**Background**

We are a service company that plans to remove dead satellites from low Earth orbit. Before we sell that service we must show it. We need a debris removal servicer satellite and a small client satellite that plays the dead one. They are launched as a pair; the servicer then lets the client go and catches it again, many times. We build and maintain our own equipment. Before launch the pair also stands open in our hall, leaning towards visitors, for training and for customers.

**Goals**

- Carry, release and recapture a 17 kg client, and hold it without power.
- Catch it up to 10 mm off centre, at any roll, with 200 mm between the client and everything except the capture device.
- Release it at 10 to 50 mm/s.
- Push with 1 N or more along every axis, and give 100 m/s along the craft's length with the client held.
- Keep fine pointing after any one of its drives fails.
- Make 500 W at start of life, with the Sun square on the cells.

**Constraints**

- Two pairs a year.
- Servicer at most 200 kg fuelled, without client.
- Stowed with its client: 1,050 by 1,050 mm across, 1,550 mm long.
- Launcher: 15 inch separation system, 24 M6 screws on a 381 mm circle; its upper ring flies with the craft.
- Launch: 10 g in any direction; first mode above 35 Hz.
- No transmitter, drive or thruster may be live before separation.
- 28 V equipment. Vacuum, full Sun and eclipse.
- On its ground stand the craft is open and holds the client, with nothing hung from above.
- Hardware cost: at most 6 million euros a pair.

We have milling, turning, sheet metal, welding, composite lay-up, 3D printing, woodwork, bonding and electronics assembly. Our suppliers cast, forge, mould, extrude and sell flight equipment.

The designer's answer:

**What launch and gravity ask**

I size for 11 g, a tenth over the brief. The client then pulls with 17 × 9.81 × 11 = 1,830 N, and the pair, at 193 kg, with 20.8 kN. In orbit the forces are small. On the stand the client's 167 N hangs far out in front, and that sizes the capture unit.

**Catching: magnets on a rod**

A jointed arm with a gripper needs several drives and a client that holds still. An electromagnet drops the client when power fails. I choose permanent magnets on the end of a straight rod, and a ferritic stainless plate on the client.

Twelve 20 mm samarium cobalt magnets hold 90 N each on contact. I count 70 N through the 0.1 mm gap, so 840 N in all. Peel is the harder case. The outer nine give 9 × 70 N × 74 mm = 47 N m. The client, with its mass at mid-depth, asks 167 N × 130 mm = 22 N m. The plate is only 2 mm thick, so a ring is bonded behind it under the magnets' track to stop it peeling off them one by one. The magnet disc floats on springs with 6 mm of travel, which softens the touch.

**Reaching out and drawing in**

The 180 mm aluminium rod travels 290 mm. It slides in a PTFE-lined bush at the front wall, and its inner end rides on a carriage on three 12 mm shafts. The bush leaves 0.6 mm of play before it is pressed in, because a rod 100 K warmer than the wall grows 0.4 mm.

With the craft level on the ground, client and rod load the bush with about 1,200 N and the carriage with 950 N. At a friction of 0.15 that takes 320 N to move. The motor gives 0.64 N m, and a Tr10x2 screw at 30% turns it into 2π × 0.64 × 0.3 / 0.002 = 600 N; I rate it at 500 N. The screw locks itself, so no brake is needed.

**Letting go**

A second geared stepper, with 2 N m, pushes three titanium pins through the disc with about 1,850 N, twice the magnets' hold. The pins lift the client 24 mm. Sprung tips then follow for 10 mm: 3 × 0.35 N × 10 mm gives 17 kg at most 35 mm/s. Some magnetic pull remains, and I expect about 25 mm/s.

**Carrying the client through launch**

The magnets can't do this: 1,830 N at 130 mm is 238 N m against their 47. So the rod draws the client onto a ring on the front wall. A 45° cone seats in a cup whose mouth gathers it from 11 mm off centre. Four bought actuators drive 8° wedges under a lip that runs all round, so roll doesn't matter. Stalled at 600 N they clamp with about 7,000 N at a friction of 0.1. I estimate the need at 2,900 N. At a friction of 0.3 only 3,200 N are left, a bare tenth more, so the clamp force of the coated wedges must be measured before release.

**A box on a 381 mm ring**

Decks and sides are sandwich panels with 0.5 mm 7075 skins on 20 mm aluminium honeycomb. They are light and need no mould. Front wall and partitions are pocketed 6061 plate, because they take many threads.

The rear wall spreads the whole load from the launcher ring to the panels. It is 7075, 60 mm deep, with a hub over the ring and a rib to each of 36 panel screws. A rib 60 mm deep is 27 times as stiff as an equally thick one of 20 mm.

**Wings that fit the fairing**

The top deck's cells alone give under 100 W. Two wings carry about 1.7 m² of cells: 1.7 × 1,361 × 0.28 = 650 W before losses to heat and wiring. A wing in one piece would hang 1.3 m down the side and break the 1,050 mm limit, so each wing has two 645 mm panels, the outer folded under the inner.

Sprung hinges open them, viscous dampers slow them and plungers lock them. Open, each spring still gives an estimated 0.35 N m against 0.16 N m of resistance. The cost aim decides two things here: aluminium skins instead of carbon, and no Sun-tracking drive. The craft turns itself to the Sun.

**Eight jets and four wheels**

Separate jets for each direction would take twelve or more. Eight thrusters of 4 N suffice if they are canted: the front four along the body's diagonals, the rear four aft at 55° to the decks. Sideways, the weakest way, two give 2 × 0.577 × 4 = 4.6 N with a full tank. The pressure falls to about a quarter as the tank empties, and the thrust falls with it, to 1.15 N. Thrusters of 1 N would end at 0.29 N; they would be 0.8 kg lighter in all and give finer pulses. The price of the canting is propellant, since only 0.574 of the rear thrust points forward. With 18.7 kg at about 2,060 m/s exhaust speed, that leaves 2,060 × ln(193 / 174.3) × 0.574 = 120 m/s.

Four reaction wheels stand in a pyramid, and any three still cover all axes. To save cost I build them from 608 bearings, a bought 0.14 N m motor and a turned stainless flywheel. Its rim, 0.88 kg at 67 mm, stores about 1.8 N m s at 4,300 rpm.

**Power, warmth and lines**

Battery, computers, radios and power controller are bought 28 V boxes. The servicer's transmitters, wheels, capture drives and thrusters hang on a bus that stays dead until an arming plug is in and two separation switches have closed. Plug and switches only feed the coils of that bus's relays, so the wheels' current doesn't load them.

The client's radio would wake at first sunlight, which can come when the fairing opens. So a magnet on the front ring holds a reed switch on the client open until the rod first pushes the client off. From then on a latching relay keeps the radio fed, also when the client is back on the ring. The relay is reset through the client's umbilical socket once the client is seated for launch. Looms pass through windows in the partitions; a coiled cord follows the rod, and the wings' leads run along the hinge axes, where they only twist. Blankets with metallised PET covers wrap the body, and 0.4 m² of painted radiator sheds the electronics' heat. Welded 6.35 mm propellant lines run on stand-offs.

**Making two a year**

No mould or die pays at this number. Skins, flat sheet plates and films are laser-cut, thruster and wheel brackets are also bent, and the pockets of the walls and the client's plates are milled in one set-up. Bearing seats are turned in one chucking where they must be true to a spigot. The three large rings exceed our lathe, so they are milled, and the cup is cut with a chamfer mill.

**Closing it, and opening it again**

Panels are fitted out flat. Partitions, rear wall and front end go onto the bottom deck, then the top deck. Both sides stay open while lines are welded and leak-tested and looms plugged in. The right side closes first, then the left. Blankets are taped only at their edges, so they lift off for the screws beneath. Wings and client go on last.

**Standing open in the hall**

A steel post on a plywood base carries the craft by four M8 screws into the partitions. The base reaches further forward than back, because craft and client hang ahead of the post. The hinge springs can't lift a wing in gravity, so a bent steel strut props each one; the hinge locks are the fallback.

**Check against the brief**

- **Client:** 17 kg, held without power: met on paper, with a margin of nearly two in peel when the craft leans nose down: 167 N × (0.91 × 130 mm + 0.41 × 74 mm) = 25 N m against 47. The magnets' pull on the 2 mm plate is still to be measured. Nobody may lean on it on the stand. Visitors will, so a rail 1.1 m high is fixed to the floor, 1.5 m outside the open craft. That keeps them more than an arm's length away, also while the rod runs. The rail belongs to the hall and isn't in the model. The stand's tipping is still to be worked out for a person's weight on the client. With plain plates the client would come to about 18 kg. Pockets 3.5 mm deep in its top and sides take off 1.2 kg, which leaves about 17 kg, to be weighed.
- **Capture:** 11 mm off centre and any roll by geometry; sliding home under the magnets is to be tested. The gap is 235 mm, from the client's ring to the tilted rangefinder, against 200 mm asked: met. How many catches the bush, pins and wedges last isn't shown; the buyer must name a number for a life test.
- **Release speed:** about 25 mm/s, to be tested.
- **Thrust:** 4.6 N sideways with a full tank, and still 2 × 0.577 × 4 / 4 = 1.15 N at the end, against 1 N asked: met on paper, at the price of mass and coarser pulses. 120 m/s on paper, if all propellant goes to it; to be tested.
- **Pointing after one failure:** any three wheels still turn the craft about every axis; how finely is to be tested.
- **Power:** 650 W before losses, to be tested.
- **Mass:** 176 kg estimated, to be weighed.
- **Stowed size:** about 920 by 845 by 1,375 mm, within 1,050 by 1,050 by 1,550 mm: met.
- **Launcher interface and 28 V bus:** 24 M6 threads on a 381 mm circle carry the upper ring, which flies along. The equipment runs on 28 V; small sensors get 5 V from the computers, and the driver boards make 5 V for their own logic. Both met.
- **Nothing live before separation:** met on paper. Switched off by command alone, the wheels could start early, so they too hang behind the arming plug and the separation switches. The client's radio stays dead while the client sits on the front ring; that its switch stays open through launch vibration is to be tested. The torque rods of both craft are fed by their computers, outside these switches. If the buyer counts them as drives, they need a switched feed too; that answer isn't in yet.
- **Vacuum, Sun and eclipse:** to be tested.
- **Two pairs a year:** no costly tooling is needed, but our hours and the suppliers' delivery times have yet to be added up, so it isn't shown.
- **Launch:** sized for 11 g. The first mode is an estimated 40 Hz once the box gives, against 35 Hz asked; both are to be tested.
- **Stand:** nothing hangs from above, met.
- **Cost:** not costed. Parts and work must be priced against the 6 million euros before release. Aluminium wing skins, fixed wings and home-built wheels serve it.
- **Weak spots:** the rod's close bush is its only seal against dust (it needs a wiper ring, which isn't in the model yet), and the canted jets waste over 40% of their forward push.

design.py (build123d, millimetres) builds the pieces and their assembly, and ends with product, the parts list, where each made piece names the folder of its shop programs. Its other words: bodies: what moves as one, the first standing still; joins: how the copies of a body hold; joints: a tree, each at 0 in the pose drawn; stops: copies that meet at the end of a range; couples: gears, screws, belts and cables; springs: their two ends; cables: drawn only; order: each copy with the way it comes from, and how far; show: about six seconds of the product at work; yearly: how many are made in a year; spec: the ratings, loads, sizes and flows of such a product; drives: what moves each axis; tools: tool points with their payload; unit: two parts of one bought reducer or screw. Part 1 of 5:

FILE: design.py
"""Debris removal servicer with a magnetic capture rod, holding its client, on a ground stand.

Craft coordinates: x along the wings, y aft from the front face, z out of the top deck.
"""

from collections import defaultdict, namedtuple
from functools import cache
from itertools import zip_longest
from math import acos, atan, atan2, cos, degrees, dist, hypot, radians, sin, sqrt, tan

from build123d import *


# ---------------------------------------------------------------- ways to say where

UP = (Align.CENTER, Align.CENTER, Align.MIN)
DOWN = (Align.CENTER, Align.CENTER, Align.MAX)
X, Y, Z = Vector(1, 0, 0), Vector(0, 1, 0), Vector(0, 0, 1)
HERE, FLIP = Location(), Rot(0, 180, 0)
PITCH = {3: 0.5, 4: 0.7, 5: 0.8, 6: 1, 8: 1.25, 10: 1.5}
CLEAR = {3: 3.4, 4: 4.5, 5: 5.5, 6: 6.6, 8: 9, 10: 11}
SINK = 2.24  # countersunk head across, in screw diameters

Holes = namedtuple("Holes", "places d depth through thread reamed sink fine", defaults=(True, 0, False, 0, 0))
Strip = namedtuple("Strip", "legs bends width t r")


def frame(origin, z, x):
    return Location(Plane(origin, x_dir=x, z_dir=z))


def aft(y):
    """A plane across the craft that looks aft; its y is the craft's -z."""
    return frame((0, y, 0), Y, X)


def fore(y):
    """A plane across the craft that looks forward; its y is the craft's z."""
    return frame((0, y, 0), -Y, X)


def heading(place, way):
    return (place * Pos(way)).position - place.position


def ring(r, count, start=0):
    return [(r * cos(radians(start + k * 360 / count)), r * sin(radians(start + k * 360 / count))) for k in range(count)]


def corners(x, y):
    return [(x, y), (-x, y), (-x, -y), (x, -y)]


def above(spots, z=0):
    return [Pos(x, y, z) for x, y in spots]


def below(spots, z=0):
    return [Pos(x, y, z) * FLIP for x, y in spots]


def radial(r, z, count, start=0):
    return [Rot(0, 0, start + k * 360 / count) * frame((r, 0, z), X, Z) for k in range(count)]


def round_edge(half, z, spots):
    """Places on all four edges of a square plate."""
    return [place * Pos(0, s) for place in radial(half, z, 4) for s in spots]


def lifted(places, by):
    return [place * Pos(0, 0, by) for place in places]


def clear(places, screw, depth, sunk=False):
    return Holes(places, CLEAR[screw], depth, sink=SINK * screw if sunk else 0)


def tapped(places, screw, depth, fine=0):
    return Holes(places, screw, depth, thread=depth, fine=fine)


def pitch_of(holes):
    return holes.fine or PITCH[holes.d]


def blind(places, screw, thread):
    return Holes(places, screw, thread + 3 * PITCH[screw], False, thread)


def reamed(places, d, depth):
    return Holes(places, d, depth, reamed=True)


def leg_frames(strip):
    """Where each flat leg of a bent strip begins, on its underside."""
    at, frames = HERE, []
    for length, angle in zip_longest(strip.legs, strip.bends, fillvalue=0):
        frames.append(at)
        pivot = strip.t + strip.r if angle > 0 else -strip.r
        at = at * Pos(length, 0, pivot) * Rot(0, -angle, 0) * Pos(0, 0, -pivot)
    return frames


def on_leg(strip, leg, spots):
    return [leg_frames(strip)[leg] * Pos(s, y, strip.t) for s, y in spots]


# ---------------------------------------------------------------- body

OUTER, FRONT_Y, REAR_FACE = 339, 1, 999  # over the skins and the end walls
SKIN, CORE = 0.5, 20
# A blanket is a pack of ten loose layers under a gold cover. With an effective emittance of 0.03, all six lose 36 W in eclipse
BLANKET, FOIL = 3, 0.1
FACING = 1  # radiators, jet plates and corner caps
PANEL = CORE + 2 * SKIN
INNER = OUTER - PANEL
HALF, NOSE_Y, TAIL_Y = OUTER + BLANKET, FRONT_Y - BLANKET, REAR_FACE + BLANKET  # over the blankets
FACET = 70  # the front corners are cut off so far along each edge
PANEL_CLIP = 248  # a panel's front corners end on |u| - y = this
SIDE_PLAY = 0.3  # of a side panel at each deck
BOND = 0.2  # room for the potting round an insert
PANELS = {name: Rot(0, 90 * k, 0) * Pos(0, 0, INNER) for k, name in enumerate(("Top", "Right", "Bottom", "Left"))}
SIDES = {"Right": 1, "Left": -1}
DECKS = ("Top", "Bottom")

WALL, WALL_FLOOR, WALL_RIM, WALL_CLIP = 20, 2.5, 12.5, 46
POCKET_PITCH, POCKET_RIB, POCKET_R, BOSS_R = 123, 4, 9, 9
# The rear wall takes 11 g of the whole craft: a deep hub stands on the launcher ring, and a rib runs from it to each screw in the panels.
# The stowed craft rocks on wall and ring at over 50 Hz
REAR_T, REAR_RIB, REAR_RIM, REAR_HUB, REAR_R = 60, 6, 5, (140, 182), 11
REAR_FLOOR, REAR_HUB_FLOOR, REAR_SEAT = 3, 7, 20  # between the ribs, inside the hub, under the fittings
FORWARD_Y, MIDDLE_Y, REAR_Y = 440, 640, REAR_FACE - REAR_T  # forward faces
WALL_SCREWS, REAR_SCREWS = (-150, 150), range(-256, 257, 64)
RAIL, RAIL_FROM, RAIL_TO = 20, 130, 690
RAIL_SCREWS = {"deck": (160, 275, 390, 510, 630), "side": (190, 300, 420, 540, 660)}
INSERTS = {"Bolt insert": 14, "Thread insert": 11, "Port insert": 16, "Lift insert": 20, "Cable bush": 13}  # across
BOLT_SEAT = 15  # height of the screw's seat in a bolt insert
WAY_D = 10  # cable way through a panel
WALL_EDGE, REAR_EDGE = (blind(round_edge(INNER, t / 2, spots), 5, 14) for t, spots in ((WALL, WALL_SCREWS), (REAR_T, REAR_SCREWS)))
RAIL_HOLES = [
    tapped([Pos(0, y, RAIL / 2) for y in RAIL_SCREWS["deck"]], 5, RAIL),
    tapped([frame((RAIL / 2, y, 0), X, Y) for y in RAIL_SCREWS["side"]], 5, RAIL),
]
CAP_FLAP, CAP_R, CAP_SETBACK = 16, 2, 2  # taped flaps of a corner cap
# 0.4 m2 of radiator behind the power controller, the computers and the X-band radio shed 120 W at 30 C
RADIATORS = {"Right": ("Radiator", (250, 860), (0, 520)), "Bottom": ("Deck radiator", (560, 336), (0, 258))}  # piece, size, middle

# Launcher ring: it carries the upper ring of a 15 inch separation system, by 24 screws on the 381 mm circle
LAUNCH_H, LAUNCH_FLANGE, LAUNCH_R, LAUNCH_CIRCLE = 50, 8, (155, 177, 182, 201), 381
LAUNCH_FOOT = clear(above(ring(165, 24, 7.5), LAUNCH_FLANGE), 8, LAUNCH_FLANGE)
LAUNCH_SPOTS, LAUNCH_SWITCHES = ring(LAUNCH_CIRCLE / 2, 24), ring(LAUNCH_CIRCLE / 2, 2, 7.5)
LAUNCH_BOLTS = tapped(above(LAUNCH_SPOTS, LAUNCH_H), 6, LAUNCH_FLANGE)
LAUNCH_PLUNGERS = Holes(above(LAUNCH_SWITCHES, LAUNCH_H), 6.8, LAUNCH_FLANGE)
# The upper ring flies with the craft; the launcher's lower ring lets go of its lip. Both switches reach through the two rings,
# and their plungers stand 3 beyond the face that parts, where the lower ring presses them
UPPER_H, UPPER_FLANGE, UPPER_LIP, UPPER_BOSS = 27, 6, (172, 6), 16
SEP_PLUNGER, SEP_CHAMBER, SEP_STROKE, SEP_PROUD = 3.5, 20, 4, 3
SEP_SWITCH_L = LAUNCH_H + UPPER_H + SEP_PROUD - SEP_STROKE

# ---------------------------------------------------------------- stand

YAW, ROLL, TILT = 26, -14, 25
POST_D, POST_WALL, POST_FREE, POST_Y = 57, 4, 935, 648
TIER = 25
TIERS = {"Lower tier": (1200, 1090), "Middle tier": (1135, 1050), "Upper tier": (1070, 1010)}
TIER_CENTRE = (0, -200)  # from the post
FOOT, FOOT_T = 400, 15
FOOT_SCREWS = ring(175, 4) + corners(175, 175)
SADDLE_PLATE, SADDLE_T, LIFT_COLLAR = (230, 270), 15, BLANKET + 1
SLEEVE_D, SLEEVE_WALL, SLEEVE_L, CROSS_BOLTS = 66, 4, 150, (60, 125)
LIFT_BOLTS = [(u, y + WALL / 2) for u in (-90, 90) for y in (FORWARD_Y, MIDDLE_Y)]
DECK_HEIGHT = 3 * TIER + POST_FREE
CRAFT = Pos(0, 0, DECK_HEIGHT) * Rot(0, 0, YAW) * Rot(0, ROLL, 0) * Rot(TILT, 0, 0) * Pos(0, -POST_Y, OUTER)
DECK_NORMAL = heading(CRAFT, Z)
LEAN = degrees(acos(DECK_NORMAL.Z))
LEAN_WAY = Rot(0, 0, degrees(atan2(-DECK_NORMAL.Y, -DECK_NORMAL.X)))
SLEEVE_TOP = DECK_HEIGHT - (SADDLE_T + LIFT_COLLAR) / cos(radians(LEAN))
POST_L = round(SLEEVE_TOP - 30 - TIER)
SADDLE_Y = (FORWARD_Y + MIDDLE_Y + WALL) / 2 + 15
SADDLE_HOLES = clear(above([(u, y - SADDLE_Y) for u, y in LIFT_BOLTS], SADDLE_T), 8, SADDLE_T)
SLEEVE_HOLES = Holes([frame((0, SLEEVE_D / 2, -z), Y, X) for z in CROSS_BOLTS], 10.2, SLEEVE_D)
POST_HOLES = Holes([frame((0, POST_D / 2, SLEEVE_TOP - TIER - z), Y, X) for z in CROSS_BOLTS], 10.2, POST_D)
FOOT_HOLES = tapped(above(FOOT_SCREWS, FOOT_T), 8, FOOT_T)
TIER_HOLES = clear(below(FOOT_SCREWS), 8, TIER, sunk=True)

# ---------------------------------------------------------------- wings

WING_W, WING_L, WING_CORE, WING_GAP = 645, 880, 14, 20
WING_T = WING_CORE + 2 * SKIN
WING_Y, WING_UNDER, ROOT_X = 540, 330, 430
HINGE_DROP = 12  # hinge line under the panels
HINGE_Z = WING_UNDER - HINGE_DROP
FOLD_X = ROOT_X + WING_W + WING_GAP
CELL_T, CELL_CROP, CELL_GAP, RIBBON = 0.5, 9, 1, 0.15
FILM = 0.1
WING_CELL = (86, 40)  # pitch of the cells
WING_RUNS = {  # column: (where a run of cells starts, how many); the other columns are these turned half round
    -3: [(-420, 21)],
    -2: [(-380, 4), (-160, 8), (220, 2), (340, 2)],
    -1: [(-420, 8), (-60, 12)],
    0: [(20, 10)],
}
WING_RIBBONS = (120, 250, 360)
ROOT_RUNS = [(-420, 5), (-140, 7), (220, 5)]  # the column next to the body leaves room for the hinges' doublers
WING_WAYS, LEAD_D, LEAD_BUSH_D = {"Inner": [(-258, 60), (258, -50)], "Outer": [(-258, 50)]}, 6, 9  # where leads leave the cells
HOLD_SPOTS = corners(2 * WING_CELL[0], 190)
BUSH_D, BUSH_FLANGE, BUSH_PROUD = 22, 30, 2
HOLD_BUSH = [
    (4, -HINGE_DROP, 0.5), (BUSH_FLANGE / 2, -HINGE_DROP, 1), (BUSH_FLANGE / 2, 0), (BUSH_D / 2, 0),
    (BUSH_D / 2, WING_T + BUSH_PROUD, 0.5), (4, WING_T + BUSH_PROUD, 2),
]
HOLD_H = ROOT_X - HINGE_DROP - WING_T - BUSH_PROUD - OUTER
HOLD_DOWNS = [(HINGE_Z - WING_GAP / 2 - WING_W / 2 - x, WING_Y + y) for x, y in HOLD_SPOTS]  # z, y
HOLD_FOOT, HOLD_SCREW_Y = (40, 68, 4), 27

LEAF_T, LEAF_END, LUG, LUG_REACH, LUG_CHAMFER, PIN_D = 3, 8, 6, 18, 3, 6
LUG_W, LUG_GAP = 7, 0.25  # along the pin
LEAF_UNDER = HINGE_DROP - LEAF_T
SPRING_PAD, SPRING_PAD_Z, SPRING_LEG = (29, 41), 8, 34
# Stowed, the springs give 0.93 and 0.69 N m at 1,005 and 980 MPa, 60% of the wire's strength. Open, both give 0.35 N m:
# over twice the 0.1 of pin, damper and lead and the 0.06 of the lock at a friction of 0.3
Hinge = namedtuple("Hinge", "y width screw_x screw_y reach wire turns pitch preload pin sleeves ear_dip")  # reach: from the middle to the outer lugs' faces
HINGES = {
    "Root": Hinge(180, 64, (24, 56), 22, 32, 2.2, 14, 2.3, 55, "Hinge pin", (0,), 13),
    "Fold": Hinge(135, 130, (24, 46), 50, 49.5, 2, 32, 2.1, 185, "Fold pin", (-17.6, 17.6), 0),
}
LUGS = {name: ((-h.reach, LUG_W - h.reach), (h.reach - 2 * LUG_W - LUG_GAP, h.reach - LUG_W - LUG_GAP)) for name, h in HINGES.items()}
LEAF_SPOTS = {name: [(x, s * h.screw_y) for x in h.screw_x for s in (-1, 1)] for name, h in HINGES.items()}
DOUBLER, DOUBLER_X = (104, 78, 1), 65  # on top of the inner panel at each root hinge; its middle from the hinge line
DOUBLER_SPOTS = LEAF_SPOTS["Root"] + [(88, s * HINGES["Root"].screw_y) for s in (-1, 1)]
# A viscous damper on each pin: its rotor takes the pin's flat, and a set screw ties the pin to the other leaf
DAMPER_D, DAMPER_L, DAMPER_ROTOR, DAMPER_EAR, EAR_X = 17, 12, 10, (8, 3), 13
EARS = {name: Rot(0, h.ear_dip, 0) * frame((EAR_X, -h.reach, 0), -Y, X) for name, h in HINGES.items()}  # its screw, turned away from the panel by ear_dip
PIN_FLAT, PIN_R = 2.5, PIN_D / 2 - 0.035  # as turned: its dry film leaves 0.04 of play in the lugs
PIN_FLATS = {name: ((0.5 - h.reach, LUG_W - 0.5 - h.reach), (h.reach + 0.5, h.reach + 10.5)) for name, h in HINGES.items()}
HINGE_PINS = {name: [
    (0, -h.reach - 3), (4.5, -h.reach - 3, 0.5), (4.5, -h.reach), (PIN_R, -h.reach), (PIN_R, h.reach + 10, 0.4), (0, h.reach + 10),
] for name, h in HINGES.items()}
# The open hinge locks: a plunger in one leaf's tongue drops into the end of the other's stop bar. Its bevel runs right down to the tongue's face,
# so that the bar meets the slope however the leaf floats (0.5 toward it, 0.25 away). A knob draws it back
TONGUE, TONGUE_PLAY, TONGUE_RELIEF, LOCK_AT, NOSE_HOLE = (9.5, 6), 0.8, 6, (5, 18), 4.8
NOSE_D, NOSE_STROKE, NOSE_BEVEL, PLUNGER_L, NOSE_STEM, KNOB = 4, 2.3, 30, 18, 2, (8, 6)
# A finger at the outer panel's tip lies behind a pin on the root hinge, and keeps the fold shut until the root is 13 degrees from open
KEEPER_PIN, KEEPER_L, FINGER_R, FINGER_Y, FINGER_T, FINGER_FOOT, FINGER_SCREWS = 6, 15, 8.7, 41, 10, (58, 5), (32, 50)
FINGER_HOLES = clear([frame((-x, -HINGE_DROP + FINGER_FOOT[1], FINGER_T / 2), Y, X) for x in FINGER_SCREWS], 4, FINGER_FOOT[1])


def lock_seat(kind):
    """On the tongue's inner face, looking at the other leaf."""
    return frame((-LOCK_AT[0], HINGES[kind].width / 2 + TONGUE_PLAY, LOCK_AT[1]), -Y, X)


def leaf_holes(kind):
    """Pin bores, the damper's screw, the pin's set screw, the plunger's thread and the hole that takes the other leaf's plunger."""
    outer, inner = LUGS[kind]
    return [
        reamed([frame((0, outer[0], 0), -Y, X), frame((0, inner[1], 0), Y, X)], PIN_D, LUG_W),
        tapped([EARS[kind]], 3, LUG_W),
        tapped(below([(0, sum(outer) / 2)], -LUG), 3, LUG - PIN_D / 2 + 0.5),
        tapped([lock_seat(kind) * Pos(0, 0, -TONGUE[1]) * FLIP], 6, TONGUE[1]),
        Holes([frame((LOCK_AT[0], -HINGES[kind].width / 2, LOCK_AT[1]), -Y, X)], NOSE_HOLE, 4, False),
    ]


# A short ring in the spring's mandrel grips the pin against rattle; the lugs hold it along the pin, so creep does no harm
MANDREL_D, MANDREL_HALF, MANDREL_BORE, MANDREL_RING, MANDREL_GRIP = 10.5, 17.5, 6.2, 5, 5.8
SPRING_SLEEVE = [
    (MANDREL_GRIP / 2, -MANDREL_HALF), (MANDREL_D / 2, -MANDREL_HALF, 0.5), (MANDREL_D / 2, MANDREL_HALF, 0.5), (MANDREL_BORE / 2, MANDREL_HALF),
    (MANDREL_BORE / 2, MANDREL_RING - MANDREL_HALF), (MANDREL_GRIP / 2, MANDREL_RING - MANDREL_HALF),
]

# Root bracket: x out from the side wall, z up from the hinge line
ROOT_W, ROOT_REACH, ROOT_CHEEK, ROOT_CHEEK_X, ROOT_FOOT = 82, ROOT_X - WING_GAP / 2 - OUTER, 7, 59, 10
ROOT_TOP, ROOT_BOTTOM, ROOT_R = HINGE_DROP + 8, -46, 8.5
ROOT_BOLTS = [(s * 18, z) for s in (-1, 1) for z in (-10, -34)]
ROOT_HOLES = [
    clear([frame((0, y, z), -X, Y) for y, z in ROOT_BOLTS], 4, ROOT_FOOT),
    tapped(above([(ROOT_X - OUTER - x, y) for x, y in LEAF_SPOTS["Root"]], ROOT_TOP), 4, ROOT_TOP - HINGE_DROP),
]

STRUT_D, STRUT_R, STRUT_PEG, STRUT_Z = 12, 18, 26, -155
EYE_BASE, EYE_LUG, EYE_H, EYE_SCREW, EYE_Y = (46, 20, 5), (19, 22), 13, 17, -30
EYE_SPOTS = [(-EYE_SCREW, 0), (EYE_SCREW, 0)]
EYE_HOLES = [
    clear(above(EYE_SPOTS, EYE_BASE[2]), 4, EYE_BASE[2]),
    Holes([frame((0, EYE_BASE[1] / 2, EYE_H), Y, X)], STRUT_D + 0.3, EYE_BASE[1]),
]
STRUT_FOOT = Vector(OUTER + EYE_H, WING_Y + EYE_Y + EYE_BASE[1] / 2, STRUT_Z)
STRUT_SPAN = Vector(FOLD_X + (WING_GAP + WING_W) / 2 - STRUT_FOOT.X, 0, WING_UNDER - EYE_H - STRUT_Z)

# ---------------------------------------------------------------- capture unit (z is the craft's y), inside

STROKE, OVERTRAVEL, CUSHION, PUSH_STROKE, LEAD = 290, 3, 6, 40, 2
SEATED = 285  # drawn in so far, the client meets its seat: 3.5 before the end switch, 5 before the stop
ROD_D, ROD_WALL, HEAD_FACE = 180, 3, -338
ROD_PLAY = 0.4  # off the rod, which grows in the Sun while its liner stays cool
ROD_R, ROD_BORE = (ROD_D - ROD_PLAY) / 2, ROD_D - 2 * ROD_WALL
SPIGOT_R = ROD_BORE / 2 - 0.05
DISC_T, DISC_D, HEAD_T, HEAD_LIP = 14, 178, 18, 4
HEAD_Z = HEAD_FACE + DISC_T + CUSHION
CARRIAGE_Z, CARRIAGE_T, CARRIAGE_SPIGOT, CARRIAGE_FLOOR, CARRIAGE_POCKET = 98, 16, 14, 6, 158
ROD_L = CARRIAGE_Z - HEAD_Z - HEAD_LIP
ROD_SEAT, ROD_TUBE = 15, ROD_BORE - 2  # a bored seat in each end of the drawn tube
ROD = [
    (ROD_BORE / 2, 0, 0.5), (ROD_R, 0, 0.5), (ROD_R, ROD_L, 0.5), (ROD_BORE / 2, ROD_L, 0.5),
    (ROD_BORE / 2, ROD_L - ROD_SEAT), (ROD_TUBE / 2, ROD_L - ROD_SEAT), (ROD_TUBE / 2, ROD_SEAT), (ROD_BORE / 2, ROD_SEAT),
]
ROD_SCREW_IN = 7  # from each end of the rod
ROD_HOLES = clear(radial(ROD_R, ROD_SCREW_IN, 6, 30) + radial(ROD_R, ROD_L - ROD_SCREW_IN, 6), 3, 4, sunk=True)
# Twelve pot magnets draw 840 N through their gap. The outer nine, over the docking plate's carrier, hold 46 N m: twice the client's weight in peel
MAGNET_D, MAGNET_T, MAGNET_GAP, PAD_T = 20, 6, 0.1, 1
MAGNETS = ring(74, 9, 10) + ring(28, 3, 30)
POSTS, PINS, PILLARS, SENSOR = ring(64, 3, 30), ring(55, 3, 90), ring(40, 3, 30), ring(40, 1, 60)
POST_SHANK, PUSH_PIN_D, SEAT_D, DISC_SEAT, HEAD_SEAT = 8, 8, 14, 1.5, 8.5
SHOULDER_L, SHOULDER_THREAD, POST_SEAT = 80, 11, 12  # ISO 7379
SENSOR_PITCH, SENSOR_L, SENSOR_NUT, SENSOR_SET = 1, 32, (13, 4), 1.2  # M8 x 1, IEC 60947-5-2; the switch lies so far behind the face
POST_BUSH_H = SHOULDER_L - HEAD_T - CUSHION - DISC_SEAT  # long enough for a touch at the disc's rim not to cock it
POST_BUSH = [
    (POST_SHANK / 2 + 0.05, HEAD_SEAT - HEAD_T, 0.3), (POST_SEAT / 2 + 0.025, HEAD_SEAT - HEAD_T, 0.5), (POST_SEAT / 2 + 0.025, 0),
    (8, 0), (8, POST_BUSH_H, 0.5), (POST_SHANK / 2 + 0.05, POST_BUSH_H, 0.3),
]
CUSHION_WIRE, CUSHION_D, CUSHION_COILS, CUSHION_FREE = 1.2, 13, 4, 22
CUSHION_L = DISC_SEAT + CUSHION + HEAD_SEAT
DISC = [(0, PAD_T), (DISC_D / 2, PAD_T, 1), (DISC_D / 2, DISC_T, 0.5), (0, DISC_T)]
DISC_POCKETS = [Holes(below(MAGNETS, PAD_T), MAGNET_D + 0.1, MAGNET_GAP + MAGNET_T - PAD_T, False), Holes(above(POSTS, DISC_T), SEAT_D, DISC_SEAT, False)]
DISC_HOLES = [
    Holes(above(PINS, DISC_T), PUSH_PIN_D + 1, DISC_T - PAD_T),
    tapped(above(SENSOR, DISC_T), 8, DISC_T - PAD_T, SENSOR_PITCH),
    tapped(above(POSTS, DISC_T - DISC_SEAT), 6, DISC_T - DISC_SEAT - PAD_T),
]
HEAD_PLATE = [(20, 0, 0.5), (ROD_D / 2, 0, 0.5), (ROD_D / 2, HEAD_LIP), (SPIGOT_R, HEAD_LIP), (SPIGOT_R, HEAD_T, 1), (20, HEAD_T, 0.5)]
HEAD_POCKETS = [Holes(below(POSTS), SEAT_D, HEAD_SEAT, False), Holes(below(ring(66, 6)), 26, HEAD_T), Holes(below(SENSOR), 17, HEAD_T)]
HEAD_HOLES = [
    reamed(below(POSTS, HEAD_SEAT), POST_SEAT, HEAD_T - HEAD_SEAT),
    reamed(below(PINS), PUSH_PIN_D, HEAD_T),
    tapped(below(PILLARS), 4, HEAD_T),
]
HEAD_EDGE = blind(radial(SPIGOT_R, HEAD_LIP + ROD_SCREW_IN, 6, 30), 3, 8.5)

PUSHER_Z, PUSHER_T, PUSHER_HUB, PUSHER_ARM = HEAD_Z + HEAD_T + PUSH_STROKE, 8, 21, 16
# The pins lift the client 24 off the magnets. As the magnets' pull fades, a sprung tip in each pin throws it 10 further and clear, at about 25 mm/s
KICK, KICKER_D, KICKER_L, KICKER_TIP = 10, 4, 24, 2.5
PUSH_PIN_L = PUSHER_Z - HEAD_FACE - CUSHION - KICK
KICKER_HOLE = Holes(below([(0, 0)], -PUSH_PIN_L), KICKER_D, KICKER_L, False)
PUSH_PIN = [(0, -PUSH_PIN_L), (PUSH_PIN_D / 2 - 0.05, -PUSH_PIN_L, 0.5), (PUSH_PIN_D / 2 - 0.05, 0), (2.5, 0), (2.5, 8, 0.6), (0, 8)]
PIN_RELIEF = (3.8, 0, 2)  # diameter, from, width
TOMMY_HOLE = Holes(radial(PUSH_PIN_D / 2, -8, 1), 2.5, PUSH_PIN_D)
NUT_D, NUT_FLANGE, NUT_FLANGE_T, NUT_SPOTS, SCREW_D = 18, 34, 5, ring(13, 3, 30), 10  # Tr10x2
PUSHER_HOLES = [clear(above(NUT_SPOTS, PUSHER_T), 4, PUSHER_T), tapped(above(PINS, PUSHER_T), 5, PUSHER_T)]
MOTOR_D, MOTOR_L, MOTOR_FLANGE, MOTOR_FLANGE_T, MOTOR_SPOTS = 32, 82, 42, 4, corners(15.5, 15.5)  # NEMA 17 face
PUSH_MOTOR_Z = PUSHER_Z + PUSHER_T + 8
BRIDGE_Z, BRIDGE_D, BRIDGE_T = PUSH_MOTOR_Z + MOTOR_FLANGE_T, 96, 5
PILLAR_L = BRIDGE_Z - HEAD_Z - HEAD_T
HOME, HOME_Z = [(0, 38)], PUSHER_Z + PUSHER_T + 0.5  # the pusher's arm trips the home switch 1.5 before its stop
BRIDGE_HOLES = [
    clear(above(MOTOR_SPOTS, BRIDGE_T), 3, BRIDGE_T), clear(above(PILLARS, BRIDGE_T), 4, BRIDGE_T), tapped(above(HOME, BRIDGE_T), 8, BRIDGE_T, SENSOR_PITCH),
]

GUIDES, GUIDE_D, GUIDE_L, BUSH_OD, BUSH_L, BUSH_LIP = ring(108, 3, 30), 12, 400, 16, 20, 2
SCREW_AT, LOOP_AT, LOOP_D, GRIP_D = (0, 50), (0, -35), 60, 12
LUG_R, FLAG_X, FLAG_W, WIPER_X = 14, 108.5, 24, 103
CARRIAGE_AFT = CARRIAGE_Z + CARRIAGE_T
GUIDE_BUSH = [
    (GUIDE_D / 2 + 0.05, -BUSH_L, 0.3), (BUSH_OD / 2 + 0.03, -BUSH_L, 0.5), (BUSH_OD / 2 + 0.03, 0),
    (10, 0), (10, BUSH_LIP), (GUIDE_D / 2 + 0.05, BUSH_LIP, 0.3),
]
BUSH_GROOVE, BUSH_CLIP = (15.2, -CARRIAGE_T - 1.1, 1.1), (20.4, 15.2, 1)  # DIN 471: diameter, from, width; outside, bore, thickness
CARRIAGE_HOLES = [  # its z runs forward from its aft face
    reamed(above([(x, -y) for x, y in GUIDES], CARRIAGE_T), BUSH_OD, CARRIAGE_T),
    tapped(above([(x + SCREW_AT[0], -y - SCREW_AT[1]) for x, y in NUT_SPOTS], CARRIAGE_FLOOR), 4, CARRIAGE_FLOOR),
    tapped(above([(WIPER_X, 0)], CARRIAGE_T), 3, CARRIAGE_T),
]
CARRIAGE_EDGE = tapped(radial(SPIGOT_R, CARRIAGE_T + ROD_SCREW_IN, 6), 3, 8.5)

CASE_HALF, CASE_CLIP, CASE_SCREW = 125, 6, 70
GUIDE_Z, GUIDE_T, PILOT_D, PILOT_L = FRONT_Y + WALL, 14, 200, 26
LINER_D, LINER_L = 185, 30  # wrapped bush, ISO 3547
GUIDE_SPOTS = corners(105, 105)
GUIDE_PLATE_HOLES = [  # its z runs forward from its aft face
    reamed(above([(x, -y) for x, y in GUIDES], GUIDE_T), GUIDE_D, GUIDE_T),
    tapped(above(GUIDE_SPOTS, GUIDE_T), 5, GUIDE_T),
]
GUIDE_PLATE_EDGE = blind(round_edge(CASE_HALF, GUIDE_T / 2, (-CASE_SCREW, CASE_SCREW)), 4, 8)
STOP_L = CARRIAGE_AFT - BUSH_L - OVERTRAVEL - GUIDE_Z - GUIDE_T
STOP_SLEEVE = [(GUIDE_D / 2 + 0.05, 0), (8, 0, 0.3), (8, STOP_L, 0.3), (GUIDE_D / 2 + 0.05, STOP_L)]
DRIVE_Z, DRIVE_T, BEARING_LIP = CARRIAGE_AFT + BUSH_LIP + STROKE, 18, 3
BEARING, BEARING_SHIM = (8, 22, 7), (21.8, 18, 0.2)
MOUNT_SPIGOT = DRIVE_T - BEARING_LIP - 2 * BEARING[2] - BEARING_SHIM[2]
MOUNT_L, MOUNT_D, MOUNT_FLANGE, MOUNT_FLANGE_T, MOUNT_BORE, MOUNT_SPOTS = 46, 52, 72, 6, 26, ring(31, 4)
DRIVE_WINDOWS = [(s * 58, -62, 84, 84) for s in (-1, 1)] + [(s * 70, 94, 56, 34) for s in (-1, 1)] + [(s * 78, 10, 64, 36) for s in (-1, 1)]
DRIVE_HOLES = [
    Holes(above(GUIDES, DRIVE_T), GUIDE_D + 0.05, DRIVE_T, reamed=True),
    tapped(above([(x + SCREW_AT[0], y + SCREW_AT[1]) for x, y in MOUNT_SPOTS], DRIVE_T), 4, DRIVE_T),
    Holes(above([LOOP_AT], DRIVE_T), GRIP_D, DRIVE_T),
]
DRIVE_EDGE = blind(round_edge(CASE_HALF, DRIVE_T / 2, (-CASE_SCREW, CASE_SCREW)), 4, 8)
MOUNT_Z = DRIVE_Z + DRIVE_T
MOUNT = [
    (9, -MOUNT_SPIGOT), (BEARING[1] / 2 - 0.03, -MOUNT_SPIGOT, 0.3), (BEARING[1] / 2 - 0.03, 0), (MOUNT_FLANGE / 2, 0, 0.5), (MOUNT_FLANGE / 2, MOUNT_FLANGE_T, 0.5),
    (MOUNT_D / 2, MOUNT_FLANGE_T), (MOUNT_D / 2, MOUNT_L, 0.5), (MOUNT_BORE / 2, MOUNT_L, 0.5), (MOUNT_BORE / 2, 7), (9, 7),
]
COUPLING_D, COUPLING_Z, COUPLING_L, STUB_D, STUB_FLAT, STUB_SCREWS = 20, 10, 24, 6, 2.5, (15, 29)  # from the mount's face
MOUNT_HOLES = [
    clear(below(MOUNT_SPOTS), 4, MOUNT_FLANGE_T),
    blind(above(MOTOR_SPOTS, MOUNT_L), 3, 8),
    Holes([frame((MOUNT_D / 2, 0, z), X, Z) for z in STUB_SCREWS], 8, (MOUNT_D - MOUNT_BORE) / 2 + 1),
]
SCREW_TIP, NUT_L = 80, 30
HOUSING_FROM, HOUSING_TO, HOUSING_T, HOUSING_R = GUIDE_Z + 1, MOUNT_Z, 1.5, 2
HOUSING = Strip((CASE_HALF - 1 - HOUSING_R, 2 * (CASE_HALF - HOUSING_R), CASE_HALF - 1 - HOUSING_R), (90, 90), HOUSING_TO - HOUSING_FROM, HOUSING_T, HOUSING_R)
HOUSING_MID = (HOUSING_FROM + HOUSING_TO) / 2
HOUSING_ROWS = (GUIDE_Z + GUIDE_T / 2, DRIVE_Z + DRIVE_T / 2)
SWITCH_SCREW, SWITCH, SWITCH_EYE = 6, (15, 20, 20), 7  # the sensing face lies so far off the middle, toward the end of travel
SWITCH_Z = (CARRIAGE_Z - OVERTRAVEL + 2 + SWITCH_EYE, CARRIAGE_AFT + STROKE - 1.5 - SWITCH_EYE)  # the flag trips them 2 and 1.5 before the stops
POT, POT_FROM = (12, 20, 318), 86
HOUSING_WEB = HOUSING.legs[1] / 2
HOUSING_HOLES = [  # leg, places on it, diameter
    (0, [(CASE_SCREW - 1, z - HOUSING_MID) for z in HOUSING_ROWS], CLEAR[4]),
    (1, [(HOUSING_WEB + s * CASE_SCREW, z - HOUSING_MID) for s in (-1, 1) for z in HOUSING_ROWS], CLEAR[4]),
    (2, [(CASE_HALF - HOUSING_R - CASE_SCREW, z - HOUSING_MID) for z in HOUSING_ROWS], CLEAR[4]),
    (1, [(HOUSING_WEB + s * SWITCH_SCREW, z - HOUSING_MID) for s in (-1, 1) for z in SWITCH_Z], CLEAR[3]),
    (1, [(HOUSING_WEB + s * 60, y) for s in (-1, 1) for y in (-110, 0, 110)], 60),
]

# ---------------------------------------------------------------- separation rings (z looks away from the craft that carries each)

# The client's 45 degree cone seats in a cup, which gathers it from 11 off centre. Meanwhile the push pins hold it 2 off the rubber pad,
# so that it slides, and the weakened magnets draw it home as a spring would
RING_D, RING_BORE, RING_FLOOR, RING_H, RING_EDGE, CUP = 316, 292, 6, 29, 1, 9
RING_SPOTS = ring(118, 8, 22.5)
DOCK_T, DOCK_STANDOFF = 2, 15
MATE_H = DOCK_T + DOCK_STANDOFF - HEAD_FACE - SEATED + FRONT_Y - RING_H + CUP
MATE_SPIGOT, MATE_PLAY, MATE_NOSE, MATE_LIP, MATE_FLANGE, PETAL_R, PETALS, SCALLOP = 13, 0.3, 2, 3.5, 5, 186, 12, (186, 22)
MATE_TOP, LIP_D, LIP_ROOT_D = MATE_H + MATE_SPIGOT, 260, 284
MATE_HOLES = clear(above(ring(172, PETALS // 2), MATE_FLANGE), 4, MATE_FLANGE)
CLIENT_ROLL = -8  # about the rod
# Four bolts wedge on the sloping seat of a lip that runs all round the client's ring, so it latches at any roll. Stalled at 600 N, their
# 8 degree faces clamp the cone with 7,000 N at the coat's friction of 0.1, and still with 3,200 N at 0.3; 11 g sideways on the client ask 2,900 N.
# They bear from 8 to 16 of their stroke, which takes up 0.55 either way
LATCH_FROM, LATCH_TO, LATCH_W, LATCH_H, LATCH_FOOT, LATCH_STROKE, LATCH_SHOT = 93, 125, 56, 14, 5, 16, 12
LATCH_BOLT, BOLT_TAPER, BOLT_ANGLE = (16, 5, 29), 12, 8
LATCH_SCREWS, LATCH_WAY, LATCH_WAY_D = [(116, -33), (116, 33)], (127, 0), 16
LIP_ROOT = MATE_LIP + (LIP_ROOT_D - LIP_D) / 2 * tan(radians(BOLT_ANGLE))
LIP_SEAT = [(LIP_D / 2, MATE_TOP - LIP_ROOT), (LIP_ROOT_D / 2, MATE_TOP - LIP_ROOT), (LIP_D / 2, MATE_TOP - MATE_LIP)]
MATE_BORES = [(RING_D - 8, MATE_H - 14), (RING_BORE + 2, MATE_H - 7), (LIP_ROOT_D, MATE_TOP - LIP_ROOT), (LIP_D, MATE_TOP)]  # diameter, up to
LIP_Z = RING_H - CUP - MATE_SPIGOT + MATE_LIP - RING_FLOOR
LATCH_BOLT_Z = LIP_Z + LATCH_BOLT[1] / 2 - (BOLT_TAPER - LATCH_TO - LATCH_SHOT + LIP_D / 2) * tan(radians(BOLT_ANGLE))
QUARTERS = [Rot(0, 0, 90 * k) for k in range(4)]
RING_HOLES = [
    clear(above(RING_SPOTS, RING_FLOOR), 5, RING_FLOOR),
    tapped([q * p for q in QUARTERS for p in above(LATCH_SCREWS, RING_FLOOR)], 4, RING_FLOOR),
    Holes([q * Pos(*LATCH_WAY, RING_FLOOR) for q in QUARTERS], LATCH_WAY_D, RING_FLOOR),
]

# ---------------------------------------------------------------- client (y = 0 on its docking face)

CLIENT_W, CLIENT_H, CLIENT_D = 500, 470, 225
CLIENT_FACE_T, CLIENT_SIDE_T = 4, 6
DOCK_D, CARRIER_R, CARRIER_FLANGE = 200, (50, 70, 78, 84), 2.5
CARRIER = [  # a ring under the magnets' track keeps the thin plate flat, so that it can't peel off them one by one
    (CARRIER_R[1], 0, 0.5), (CARRIER_R[2], 0, 0.5), (CARRIER_R[2], DOCK_STANDOFF - CARRIER_FLANGE), (CARRIER_R[3], DOCK_STANDOFF - CARRIER_FLANGE),
    (CARRIER_R[3], DOCK_STANDOFF, 0.5), (CARRIER_R[0], DOCK_STANDOFF, 0.5), (CARRIER_R[0], DOCK_STANDOFF - CARRIER_FLANGE), (CARRIER_R[1], DOCK_STANDOFF - CARRIER_FLANGE),
]
DOCK_SPOTS = ring((CARRIER_R[1] + CARRIER_R[2]) / 2, 8)
CARRIER_HOLES = blind(below(DOCK_SPOTS), 4, 9)
MARK_D, MARK_T, MARKS = 14, 0.2, [(-75, 0), (0, 0), (75, 0), (0, 40), (0, 80)]
MARK_SEATS = Holes(above(MARKS, DOCK_T), MARK_D + BOND, MARK_T + 0.1, False)
OUTER_MARKS, REFLECTORS, REFLECTOR = ring(120, 6, 30), ring(120, 6), (18, 6)  # on the rear plate, round the docking plate
CLIENT = Pos(0, HEAD_FACE - DOCK_T - DOCK_STANDOFF, 0) * Rot(0, CLIENT_ROLL, 0)
CLIENT_DEEP = CLIENT_D - 2 * CLIENT_FACE_T
CLIENT_IN = (CLIENT_W / 2 - CLIENT_SIDE_T, CLIENT_H / 2 - CLIENT_SIDE_T)
Plate = namedtuple("Plate", "place size t")
CLIENT_PLATES = {
    "bottom": Plate(FLIP * Pos(0, -CLIENT_D / 2, CLIENT_IN[1]), (2 * CLIENT_IN[0], CLIENT_DEEP), CLIENT_SIDE_T),
    "left": Plate(Rot(0, -90, 0) * Pos(0, -CLIENT_D / 2, CLIENT_IN[0]), (CLIENT_H, CLIENT_DEEP), CLIENT_SIDE_T),
    "top": Plate(Pos(0, -CLIENT_D / 2, CLIENT_IN[1]), (2 * CLIENT_IN[0], CLIENT_DEEP), CLIENT_SIDE_T),
    "right": Plate(Rot(0, 90, 0) * Pos(0, -CLIENT_D / 2, CLIENT_IN[0]), (CLIENT_H, CLIENT_DEEP), CLIENT_SIDE_T),
    "rear": Plate(aft(-CLIENT_FACE_T), (CLIENT_W, CLIENT_H), CLIENT_FACE_T),
    "front": Plate(fore(CLIENT_FACE_T - CLIENT_D), (CLIENT_W, CLIENT_H), CLIENT_FACE_T),
}
CLIENT_LONG_SCREWS, CLIENT_CORNER_SCREWS = (-220, 0, 220), range(-75, 76, 50)
CLIENT_FACE_SPOTS = [(x, s * (CLIENT_H - CLIENT_SIDE_T) / 2) for x in CLIENT_LONG_SCREWS for s in (-1, 1)]
CLIENT_FACE_SPOTS += [(s * (CLIENT_W - CLIENT_SIDE_T) / 2, 0) for s in (-1, 1)]
CLIENT_CORNER_SPOTS = [(s * (CLIENT_H - CLIENT_SIDE_T) / 2, y) for y in CLIENT_CORNER_SCREWS for s in (-1, 1)]
CLIENT_CELL = (43, 84)
CLIENT_FIELDS = {  # piece: its film, columns, rows
    "Client front cells": ("Client front film", 4, 5), "Client top cells": ("Client row film", 4, 1),
    "Client side cells": ("Client row film", 4, 1), "Client short cells": ("Client short film", 3, 1),
}
CLIENT_CELLS = [  # piece, plate, x, y, turned by
    ("Client front cells", "front", -100, 0, 0), ("Client front cells", "front", 124, 0, 0),
    ("Client top cells", "top", 143, 42, 180), ("Client top cells", "top", 143, -46, 180),
    ("Client side cells", "left", 40, 44, 0), ("Client side cells", "left", 120, -44, 0),
    ("Client side cells", "right", 42, 40, 180), ("Client side cells", "right", 2, -48, 180),
    ("Client short cells", "right", -152, 44, 180),
]
# Seated for launch, the client has its radio switch 9 under a magnet on the front ring. The switch stands in a scallop of the client's ring,
# low enough to clear the servicer's front at any roll
RADIO_SWITCH, RADIO_MAGNET = (174, 46), (184, 14, (16, 28))  # the magnet's reach from the rod's axis, width and levels on the ring
RADIO_MAGNET_AT = Rot(0, 0, -degrees(atan2(RADIO_SWITCH[1], RADIO_SWITCH[0])) - CLIENT_ROLL)
CLIENT_FITTINGS = [  # piece, plate, x, y
    ("Sun sensor", "top", -190, -45),
    ("Client antenna", "left", 176, 56), ("Client antenna", "left", -176, -52),
    ("Client patch", "left", -156, 60), ("Client patch", "left", -202, 60),
    ("Client beacon", "right", -175, -46), ("Client beacon", "right", 180, 54),
    ("Client camera", "right", 132, -58), ("Client camera", "right", 195, -58),
    ("Client camera", "rear", 200, -185), ("Client lamp", "rear", -200, 205),
    ("Client magnetometer", "top", -180, 32),
    ("Arming plug", "bottom", 20, 10), ("Umbilical socket", "bottom", 20, -40),
    ("Radio switch", "rear", *RADIO_SWITCH),
]
CLIENT_VENTS, CLIENT_VENT_D = [(x, 85) for x in range(-195, 196, 30)], 10  # the air leaves through the bottom plate in the ascent
# Pockets in the inner faces, between the fittings and cable bushes, take 1.2 kg off the client
CLIENT_POCKETS = {"top": [(0, 260)], "left": [(-50, 160), (80, 60)], "right": [(-75, 130), (78, 52)]}  # middle, width
CLIENT_POCKET = (CLIENT_DEEP - 28, 3.5)  # length, depth

# ---------------------------------------------------------------- equipment

UNIT_FLANGE, UNIT_EAR, UNIT_INSET, SOCKET, SOCKET_PITCH = 4, 16, 12, (24, 14, 12), 32
Unit = namedtuple("Unit", "panel u v size turn sockets grams what raised", defaults=(0,))  # raised: on insulating spacers
UNITS = {  # size: across, along the body, high; sockets: columns, rows; turned 180 they look forward
    "Battery": Unit("Left", 0, 230, (190, 260, 110), 0, (2, 1), 9000, "lithium-ion battery 28 V 36 Ah with protection, thermistors and heater"),
    "Power controller": Unit("Right", 0, 220, (220, 240, 90), 0, (6, 2), 5000, "power control and distribution unit 28 V 20 A with fused essential, armed and drive outlets, and two relays in series before the armed ones"),
    "Onboard computer": Unit("Bottom", 115, 220, (160, 220, 70), 0, (4, 2), 3500, "onboard computer 28 V 12 W"),
    "Guidance computer": Unit("Bottom", -115, 220, (160, 220, 70), 0, (3, 2), 4000, "guidance and image computer 28 V 20 W"),
    "Valve driver": Unit("Top", -120, 260, (170, 160, 55), 0, (5, 2), 1600, "valve, heater and release driver 28 V 5 A"),
    "Gyro unit": Unit("Right", 0, 535, (70, 100, 70), 180, (2, 1), 1800, "fibre-optic gyro, accelerometer and magnetometer unit 28 V 8 W"),
    "Navigation receiver": Unit("Top", 0, 540, (70, 100, 35), 180, (2, 1), 900, "satellite navigation receiver 28 V 3 W"),
    "S-band radio": Unit("Left", 0, 840, (130, 150, 50), 180, (3, 1), 2000, "S-band transponder with ranging 28 V 15 W, with separate feeds for receiver and transmitter, and a coupler for three patches"),
    "X-band radio": Unit("Right", 0, 840, (130, 150, 50), 180, (3, 1), 2000, "X-band transmitter 28 V 25 W"),
    "Valve module": Unit("Bottom", 0, 885, (150, 90, 55), 180, (1, 1), 2200, "propellant filter, pressure sensor and two latch valves 28 V, 6.35 mm ports, "
                         "with 10 W heater, outlet for 12 W of line heaters, thermostats, cut-outs and thermistors", 6),
    "Client avionics": Unit("bottom", -110, -30, (170, 110, 110), 0, (5, 3), 2000, "computer, radio with a latching relay in its feed, receiver, battery charger and three torque rods 28 V 8 W"),
    "Client battery": Unit("bottom", 120, -30, (110, 110, 70), 0, (1, 1), 1100, "lithium-ion battery 28 V 5 Ah with protection and thermistor"),
}
TORQUE_ROD, TORQUE_ROD_D, TORQUE_SCREW = 280, 24, 20
TORQUE_RODS = [("Top", 0, 880, 90), ("Left", 0, 595, 90), ("Left", -240, 280, 0)]
TORQUE_SPOTS = [(TORQUE_SCREW, 100), (-TORQUE_SCREW, -100)]
FITTINGS = [  # on the top deck: piece, x, y
    ("S-band antenna", -103, 620), ("S-band antenna", 103, 620), ("Navigation antenna", -240, 155), ("Sun sensor", 172, 82),
    ("Coarse sun sensor", 105, 195), ("Coarse sun sensor", 258, 165), ("Whip antenna", -285, 335), ("Whip antenna", 285, 335),
]
REAR_FITTINGS = [("X-band antenna", 0, 123)] + [("Separation switch", x, -y) for x, y in LAUNCH_SWITCHES]
# On the bottom deck, where they can be reached on the launcher and with the wings stowed
SERVICE_FITTINGS = [("Arming plug", 250, 920), ("Umbilical socket", -250, 920), ("Service valve", -130, 920), ("Service valve", 0, 780)]
# On the bottom deck too, so that commands get in and the Sun is found from the other half of the sky
NADIR_FITTINGS = [("S-band antenna", -150, 780), ("Coarse sun sensor", -190, 560), ("Coarse sun sensor", 190, 560)]
STUD_D, STUD_L = 8, 27  # a fitting that works at any turn screws in by its M8 socket, with thread lock
Flange = namedtuple("Flange", "screw length seat spots")
FLANGES = {  # the others are clocked by their screws, and their socket is plain
    "Navigation antenna": Flange(4, 16, 9, corners(19, 19)), "Sun sensor": Flange(4, 12, 6, ring(22.5, 3, 90)),
    "Client antenna": Flange(3, 10, 5, ring(39, 4, 45)), "Client patch": Flange(3, 10, 5, corners(14, 14)),
    "Client camera": Flange(3, 10, 6, ring(19, 3, 90)), "Client lamp": Flange(3, 10, 6, [(-16, 0), (16, 0)]),
    "Radio switch": Flange(3, 10, 6, [(0, -9.5), (0, 9.5)]),
    "Client magnetometer": Flange(3, 10, 5, corners(27, 21)),
}
FITTING_WINDOWS = {  # in the blanket
    "S-band antenna": 22, "Sun sensor": 58, "Coarse sun sensor": 18, "Whip antenna": 16,
    "Arming plug": 32, "Umbilical socket": 30, "Service valve": 24, "Wing socket": 20,
}
DECK_PLATE_T, DECK_STANDOFF = 2, 6
DECK_PLATES = {"Large": (392, (545, 350), corners(260, 150)), "Small": (835, (352, 296), corners(160, 138))}  # y, size, screws
# Under its cells each plate is bonded to the deck by soft pads, with primed RTV silicone; its screws stand in slots, so that it can grow in the Sun
DECK_PAD_D, DECK_SLOT = 20, 6
DECK_PADS = {"Large": [(x, y) for x in range(-195, 196, 130) for y in (-125, 0, 125)], "Small": [(-120, 0), (120, 0), (0, -100), (0, 100)]}
LARGE_CELL, SMALL_CELL = (41, 84), (86, 41)
DECK_FIELDS = {"Large": (LARGE_CELL, 12, 4), "Small": (SMALL_CELL, 4, 6)}  # pitch, columns, rows
CELL_WAYS = {"Large": (-100, 510), "Small": (-43, 770)}
TRACKER_AT, TRACKER_BASE, TRACKER_TOP, TRACKER_DEEP, TRACKER_EDGE = (-45, 40), 134, 70, 58, 3
TRACKER_RISE = (TRACKER_BASE - TRACKER_TOP) / 2
TRACKER_H = TRACKER_EDGE + TRACKER_RISE
TRACKER_SPOTS = [(-20, 0), (20, 0)]
TRACKER_SEATS = [Pos(s * (TRACKER_BASE - TRACKER_RISE) / 2, 0, TRACKER_EDGE + TRACKER_RISE / 2) * Rot(0, s * 45, 0) for s in (-1, 1)]
# Each tracker sits on its flange, centred by a pilot and clocked by a dowel
TRACKER_FLANGE, TRACKER_SCREWS, TRACKER_PILOT, TRACKER_DOWEL, DOWEL = (40, 56, 3), corners(10, 24), (8, 5), (0, -24), (3, 10)
# Its lens lies deep in a baffle with two vanes: it sees 14 degrees round its axis, and is in shade from 34; with the arrays on the Sun, that is 45 away
TRACKER_L, TRACKER_LENS, TRACKER_VANE, TRACKER_MOUTH = 44, (6, 16), (9.5, 30), 13  # radius, height

TRACKER_HOLES = [
    clear(above(TRACKER_SPOTS, TRACKER_H), 4, TRACKER_H),
    blind([seat * p for seat in TRACKER_SEATS for p in above(TRACKER_SCREWS)], 3, 7),
    Holes(TRACKER_SEATS, TRACKER_PILOT[0], 10, False, reamed=True),
    Holes([seat * Pos(TRACKER_DOWEL) for seat in TRACKER_SEATS], DOWEL[0], 10, False, reamed=True),
]
CAMERA, RANGEFINDER = (60, 76, 52), (72, 46, 30)
OPTICS = [("Camera", -285, 0, 0), ("Camera", 0, -282, 90), ("Rangefinder", 280, 120, 0)]  # piece, x, z, turned by
OPTIC_SPOTS = {"Camera": [(0, -28), (0, 28)], "Rangefinder": [(-18, 0), (18, 0)]}
# One rangefinder looks along the rod, for the whole approach. The other looks in toward it, and has the client from 1.5 m until the magnets touch
FAR_FINDER = ("Rangefinder", 150, -140, 45)
TOE_IN, TOE_H, TOE_HALF, RANGE_SCREWS = 18, 17, 34, [(0, -17), (0, 17)]
TOE_SEAT = Pos(0, 0, TOE_H) * Rot(0, TOE_IN, 0)
TOE_SECTION = [(-TOE_HALF, 0), (TOE_HALF, 0)] + [(s * TOE_HALF, TOE_H - s * TOE_HALF * tan(radians(TOE_IN))) for s in (1, -1)]
TOE_HOLES = [
    blind(below(OPTIC_SPOTS["Rangefinder"]), 4, 6), blind([TOE_SEAT * p for p in above(RANGE_SCREWS)], 3, 11), Holes([FLIP], 12, TOE_H + 3),
]

DRIVER_AT, DRIVER, DRIVER_WALL, DRIVER_FLOOR, DRIVER_SEAT, LID_T = (110, 300), (124, 164, 30), 7, 3, 8, 2
DRIVER_BOARD, BOARD_T, BOARD_SPOTS = (104, 144), 1.6, corners(46, 66)
DRIVER_NOTCH, DRIVER_NOTCH_X, HEADER_Y, HEADER_PITCH, LOOM_RISE = (40, 13), (-25, 25), 54, 6.5, 15
# The looms leave through a grommet in each notch, which the lid squeezes onto them
GROMMET_HOLES, GROMMET_SQUEEZE = (4, 3, 3, 3, 4, 3), 1.5
LID_SPOTS = corners((DRIVER[0] - DRIVER_WALL) / 2, DRIVER[1] / 2 - 20) + [(0, (DRIVER[1] - DRIVER_WALL) / 2)]


def header_x(notch, place):
    return DRIVER_NOTCH_X[notch] + HEADER_PITCH * (place - 2.5)


def unit_spots(size):
    return corners(size[0] / 2 + UNIT_EAR / 2, size[1] / 2 - UNIT_INSET)


DRIVER_HOLES = [
    clear(above(unit_spots(DRIVER), UNIT_FLANGE), 4, UNIT_FLANGE),
    tapped(above(BOARD_SPOTS, DRIVER_SEAT), 3, DRIVER_SEAT),
    blind(above(LID_SPOTS, DRIVER[2]), 3, 8),
]

# ---------------------------------------------------------------- propulsion

TANK_D, TANK_WALL, TANK_Y, TANK_FLANGE, TANK_HOLE = 340, 1.2, 760, (384, 5), 286
PIPE_D, PIPE_BORE, PORT_L, ULLAGE = 6.35, 4.5, 10, 110  # gas space over the diaphragm
# The lines run on stand-offs along both decks and the aft partition, so close that none has a mode under 140 Hz. Heater tape is wound on
# the wet ones, and the stand-offs insulate them
LINE_H, LINE_X, LINE_HOLE, CLAMP_FOOT, CLAMP_HEAD = 30, 236, 16, (22, 16, 2), (14, 10)
LINE_Z, RISER_Y, RISER_X = INNER - LINE_H, MIDDLE_Y + WALL + LINE_H, 288
SHORT_LINE_X, PORT_X, CROSS_Z, GAS_CLAMP_Z = 208, (30, 60), (-204, -236), -165
GAS_REACH, GAS_SLOPE = 39, 30  # the gas line loops forward from its port and slopes back, to pass behind the rod motor
DECK_CLAMPS = {  # u, y; the line runs along y
    "Top": [(s * LINE_X, y) for s in (-1, 1) for y in (205, 410, 625)],
    "Bottom": [(s * x, y) for s in (-1, 1) for x, y in [(LINE_X, 205), (LINE_X, 410), (LINE_X, 625), (LINE_X, 840), (SHORT_LINE_X, 780)]] + [(0, 680)],
}
RISER_CLAMPS = [  # x, z, turned by
    (s * x, z, turn) for s in (-1, 1)
    for x, z, turn in [(LINE_X, -90, 0), (LINE_X, 190, 0), (RISER_X, -130, 0), (RISER_X, 130, 0), (100, CROSS_Z[0], 90), (130, CROSS_Z[1], 90)]
]
MODULE = UNITS["Valve module"]
PORTS = [  # on the valve module, with room for an orbital welding head: four forward, two on each side, two on top
    *[frame((s * x, MODULE.size[1] / 2, LINE_H - MODULE.raised), Y, X) for x in PORT_X for s in (-1, 1)],
    *[frame((s * MODULE.size[0] / 2, y, LINE_H - MODULE.raised), s * X, Y) for y in (-10, 20) for s in (-1, 1)],
    *above([(0, -35), (-40, -35)], MODULE.size[2]),
]
# Two foil heaters on the wet half of the tank hold it over 15 C; it loses 20 W to a body at -10 C
HEATER_T, HEATER_BOND, HEATER_BAND, HEATER_ARC, HEATER_BLOCK = 0.4, 0.1, (10, 45), 150, (16, 16, 6)  # band: degrees aft of the equator
HEATER_CUT_OUT = 40  # deg C
HEATER_SEAT = Rot(0, 90 - sum(HEATER_BAND) / 2, 0) * Pos(0, 0, TANK_D / 2 + HEATER_BOND)
HEATER_SIDES = [aft(TANK_Y) * half for half in QUARTERS[::2]]
TANK_SPOTS = ring(182, 8, 22.5)
DIAGONAL = degrees(atan(sqrt(2)))
# The front jets run along the body's diagonals. The rear ones leave the decks steeply aft, so that all eight give 1.1 N or more along
# and 0.25 N m or more about each axis, each without the others, even when the tank is nearly empty and their 4 N have fallen to 1 N
REAR_ANGLE, THRUSTER_FEET, THRUSTER_SCREW, SHIELD_D = 55, [(9, -18), (9, 18)], 19, 22
Bracket = namedtuple("Bracket", "strip s")  # s: where the thruster sits on the raised leg
BRACKETS = {
    "Thruster bracket": Bracket(Strip((24, 54), (DIAGONAL,), 54, 3, 3), 36),
    "Rear thruster bracket": Bracket(Strip((24, 44), (90 - REAR_ANGLE,), 54, 3, 3), 26),
}
FRONT, REAR = BRACKETS
BRACKET_HOLES = {name: [(0, THRUSTER_FEET, CLEAR[4]), (1, [(b.s, 0)], SHIELD_D + 1)] for name, b in BRACKETS.items()}
THRUSTER_TAPS = {name: tapped(on_leg(b.strip, 1, [(b.s, -THRUSTER_SCREW), (b.s, THRUSTER_SCREW)]), 3, b.strip.t) for name, b in BRACKETS.items()}
THRUSTER_SEAT = {name: on_leg(b.strip, 1, [(b.s, 0)])[0] for name, b in BRACKETS.items()}
THRUSTER_REACH = {  # to where the jet crosses the wall
    name: seat.position.X + seat.position.Z * tan(radians(BRACKETS[name].strip.bends[0])) for name, seat in THRUSTER_SEAT.items()
}
FRONT_JET = (OUTER - WALL) * sqrt(2)
FRONT_BRACKETS = [q * Rot(0, 0, 45) * Pos(FRONT_JET - THRUSTER_REACH[FRONT], 0, WALL) for q in QUARTERS]
# Only a rear thruster's cool heat shield lies in the deck; its chamber stands 25 outside, over a steel plate
REAR_JET, JET_WINDOW, JET_RUN = (288, 795), (50, 28), PANEL / tan(radians(REAR_ANGLE))
JET_PLATE, JET_PLATE_HOLE = [(-66, 0), (48, -44), (48, 44)], (36, 28)
REAR_JETS = [Pos(s * REAR_JET[0], REAR_JET[1]) * Rot(0, 0, 90) for s in (-1, 1)]
REAR_BRACKETS = [jet * Pos(-THRUSTER_REACH[REAR], 0, 0) * Rot(180, 0, 0) for jet in REAR_JETS]

# ---------------------------------------------------------------- reaction wheels

WHEEL_D, WHEEL_FLANGE, COVER_BORE, COVER_T, COVER_FLANGE, COVER_EAVE, WHEEL_H = 180, 5, 152, 2, 4, 66, 80
WHEEL_FLOOR, BOARD_SEAT, BOARD_SEAT_D, TOWER_D, TOWER_H = 8, 14, 72, 52, 50
STATOR, ROTOR, STATOR_Z = (38, 21, 18), (20, 12, 18), 22  # outside, bore, length
LOWER_BEARING_Z, UPPER_BEARING_Z, WAVE_SPRING = 5, 46.2, (21.6, 17, 1)
# Only the lower inner ring is pressed, on the bare shaft. The upper one is clamped, and both outer rings slide under the wave spring.
# The spring presses through a snubber, whose neck is shimmed to 0.03 from the cap: in launch the rotor lifts no further than that
SNUBBER_FLANGE, SNUBBER_GAP, SNUBBER_BORE = 1.1, 0.03, 14
SNUBBER_H = SNUBBER_FLANGE + WAVE_SPRING[2] - SNUBBER_GAP
SNUBBER = [
    (SNUBBER_BORE / 2, 0), (BEARING[1] / 2 - 0.05, 0), (BEARING[1] / 2 - 0.05, SNUBBER_FLANGE),
    (WAVE_SPRING[1] / 2 - 0.1, SNUBBER_FLANGE), (WAVE_SPRING[1] / 2 - 0.1, SNUBBER_H), (SNUBBER_BORE / 2, SNUBBER_H),
]
SNUBBER_Z = UPPER_BEARING_Z + BEARING[2] + BEARING_SHIM[2]
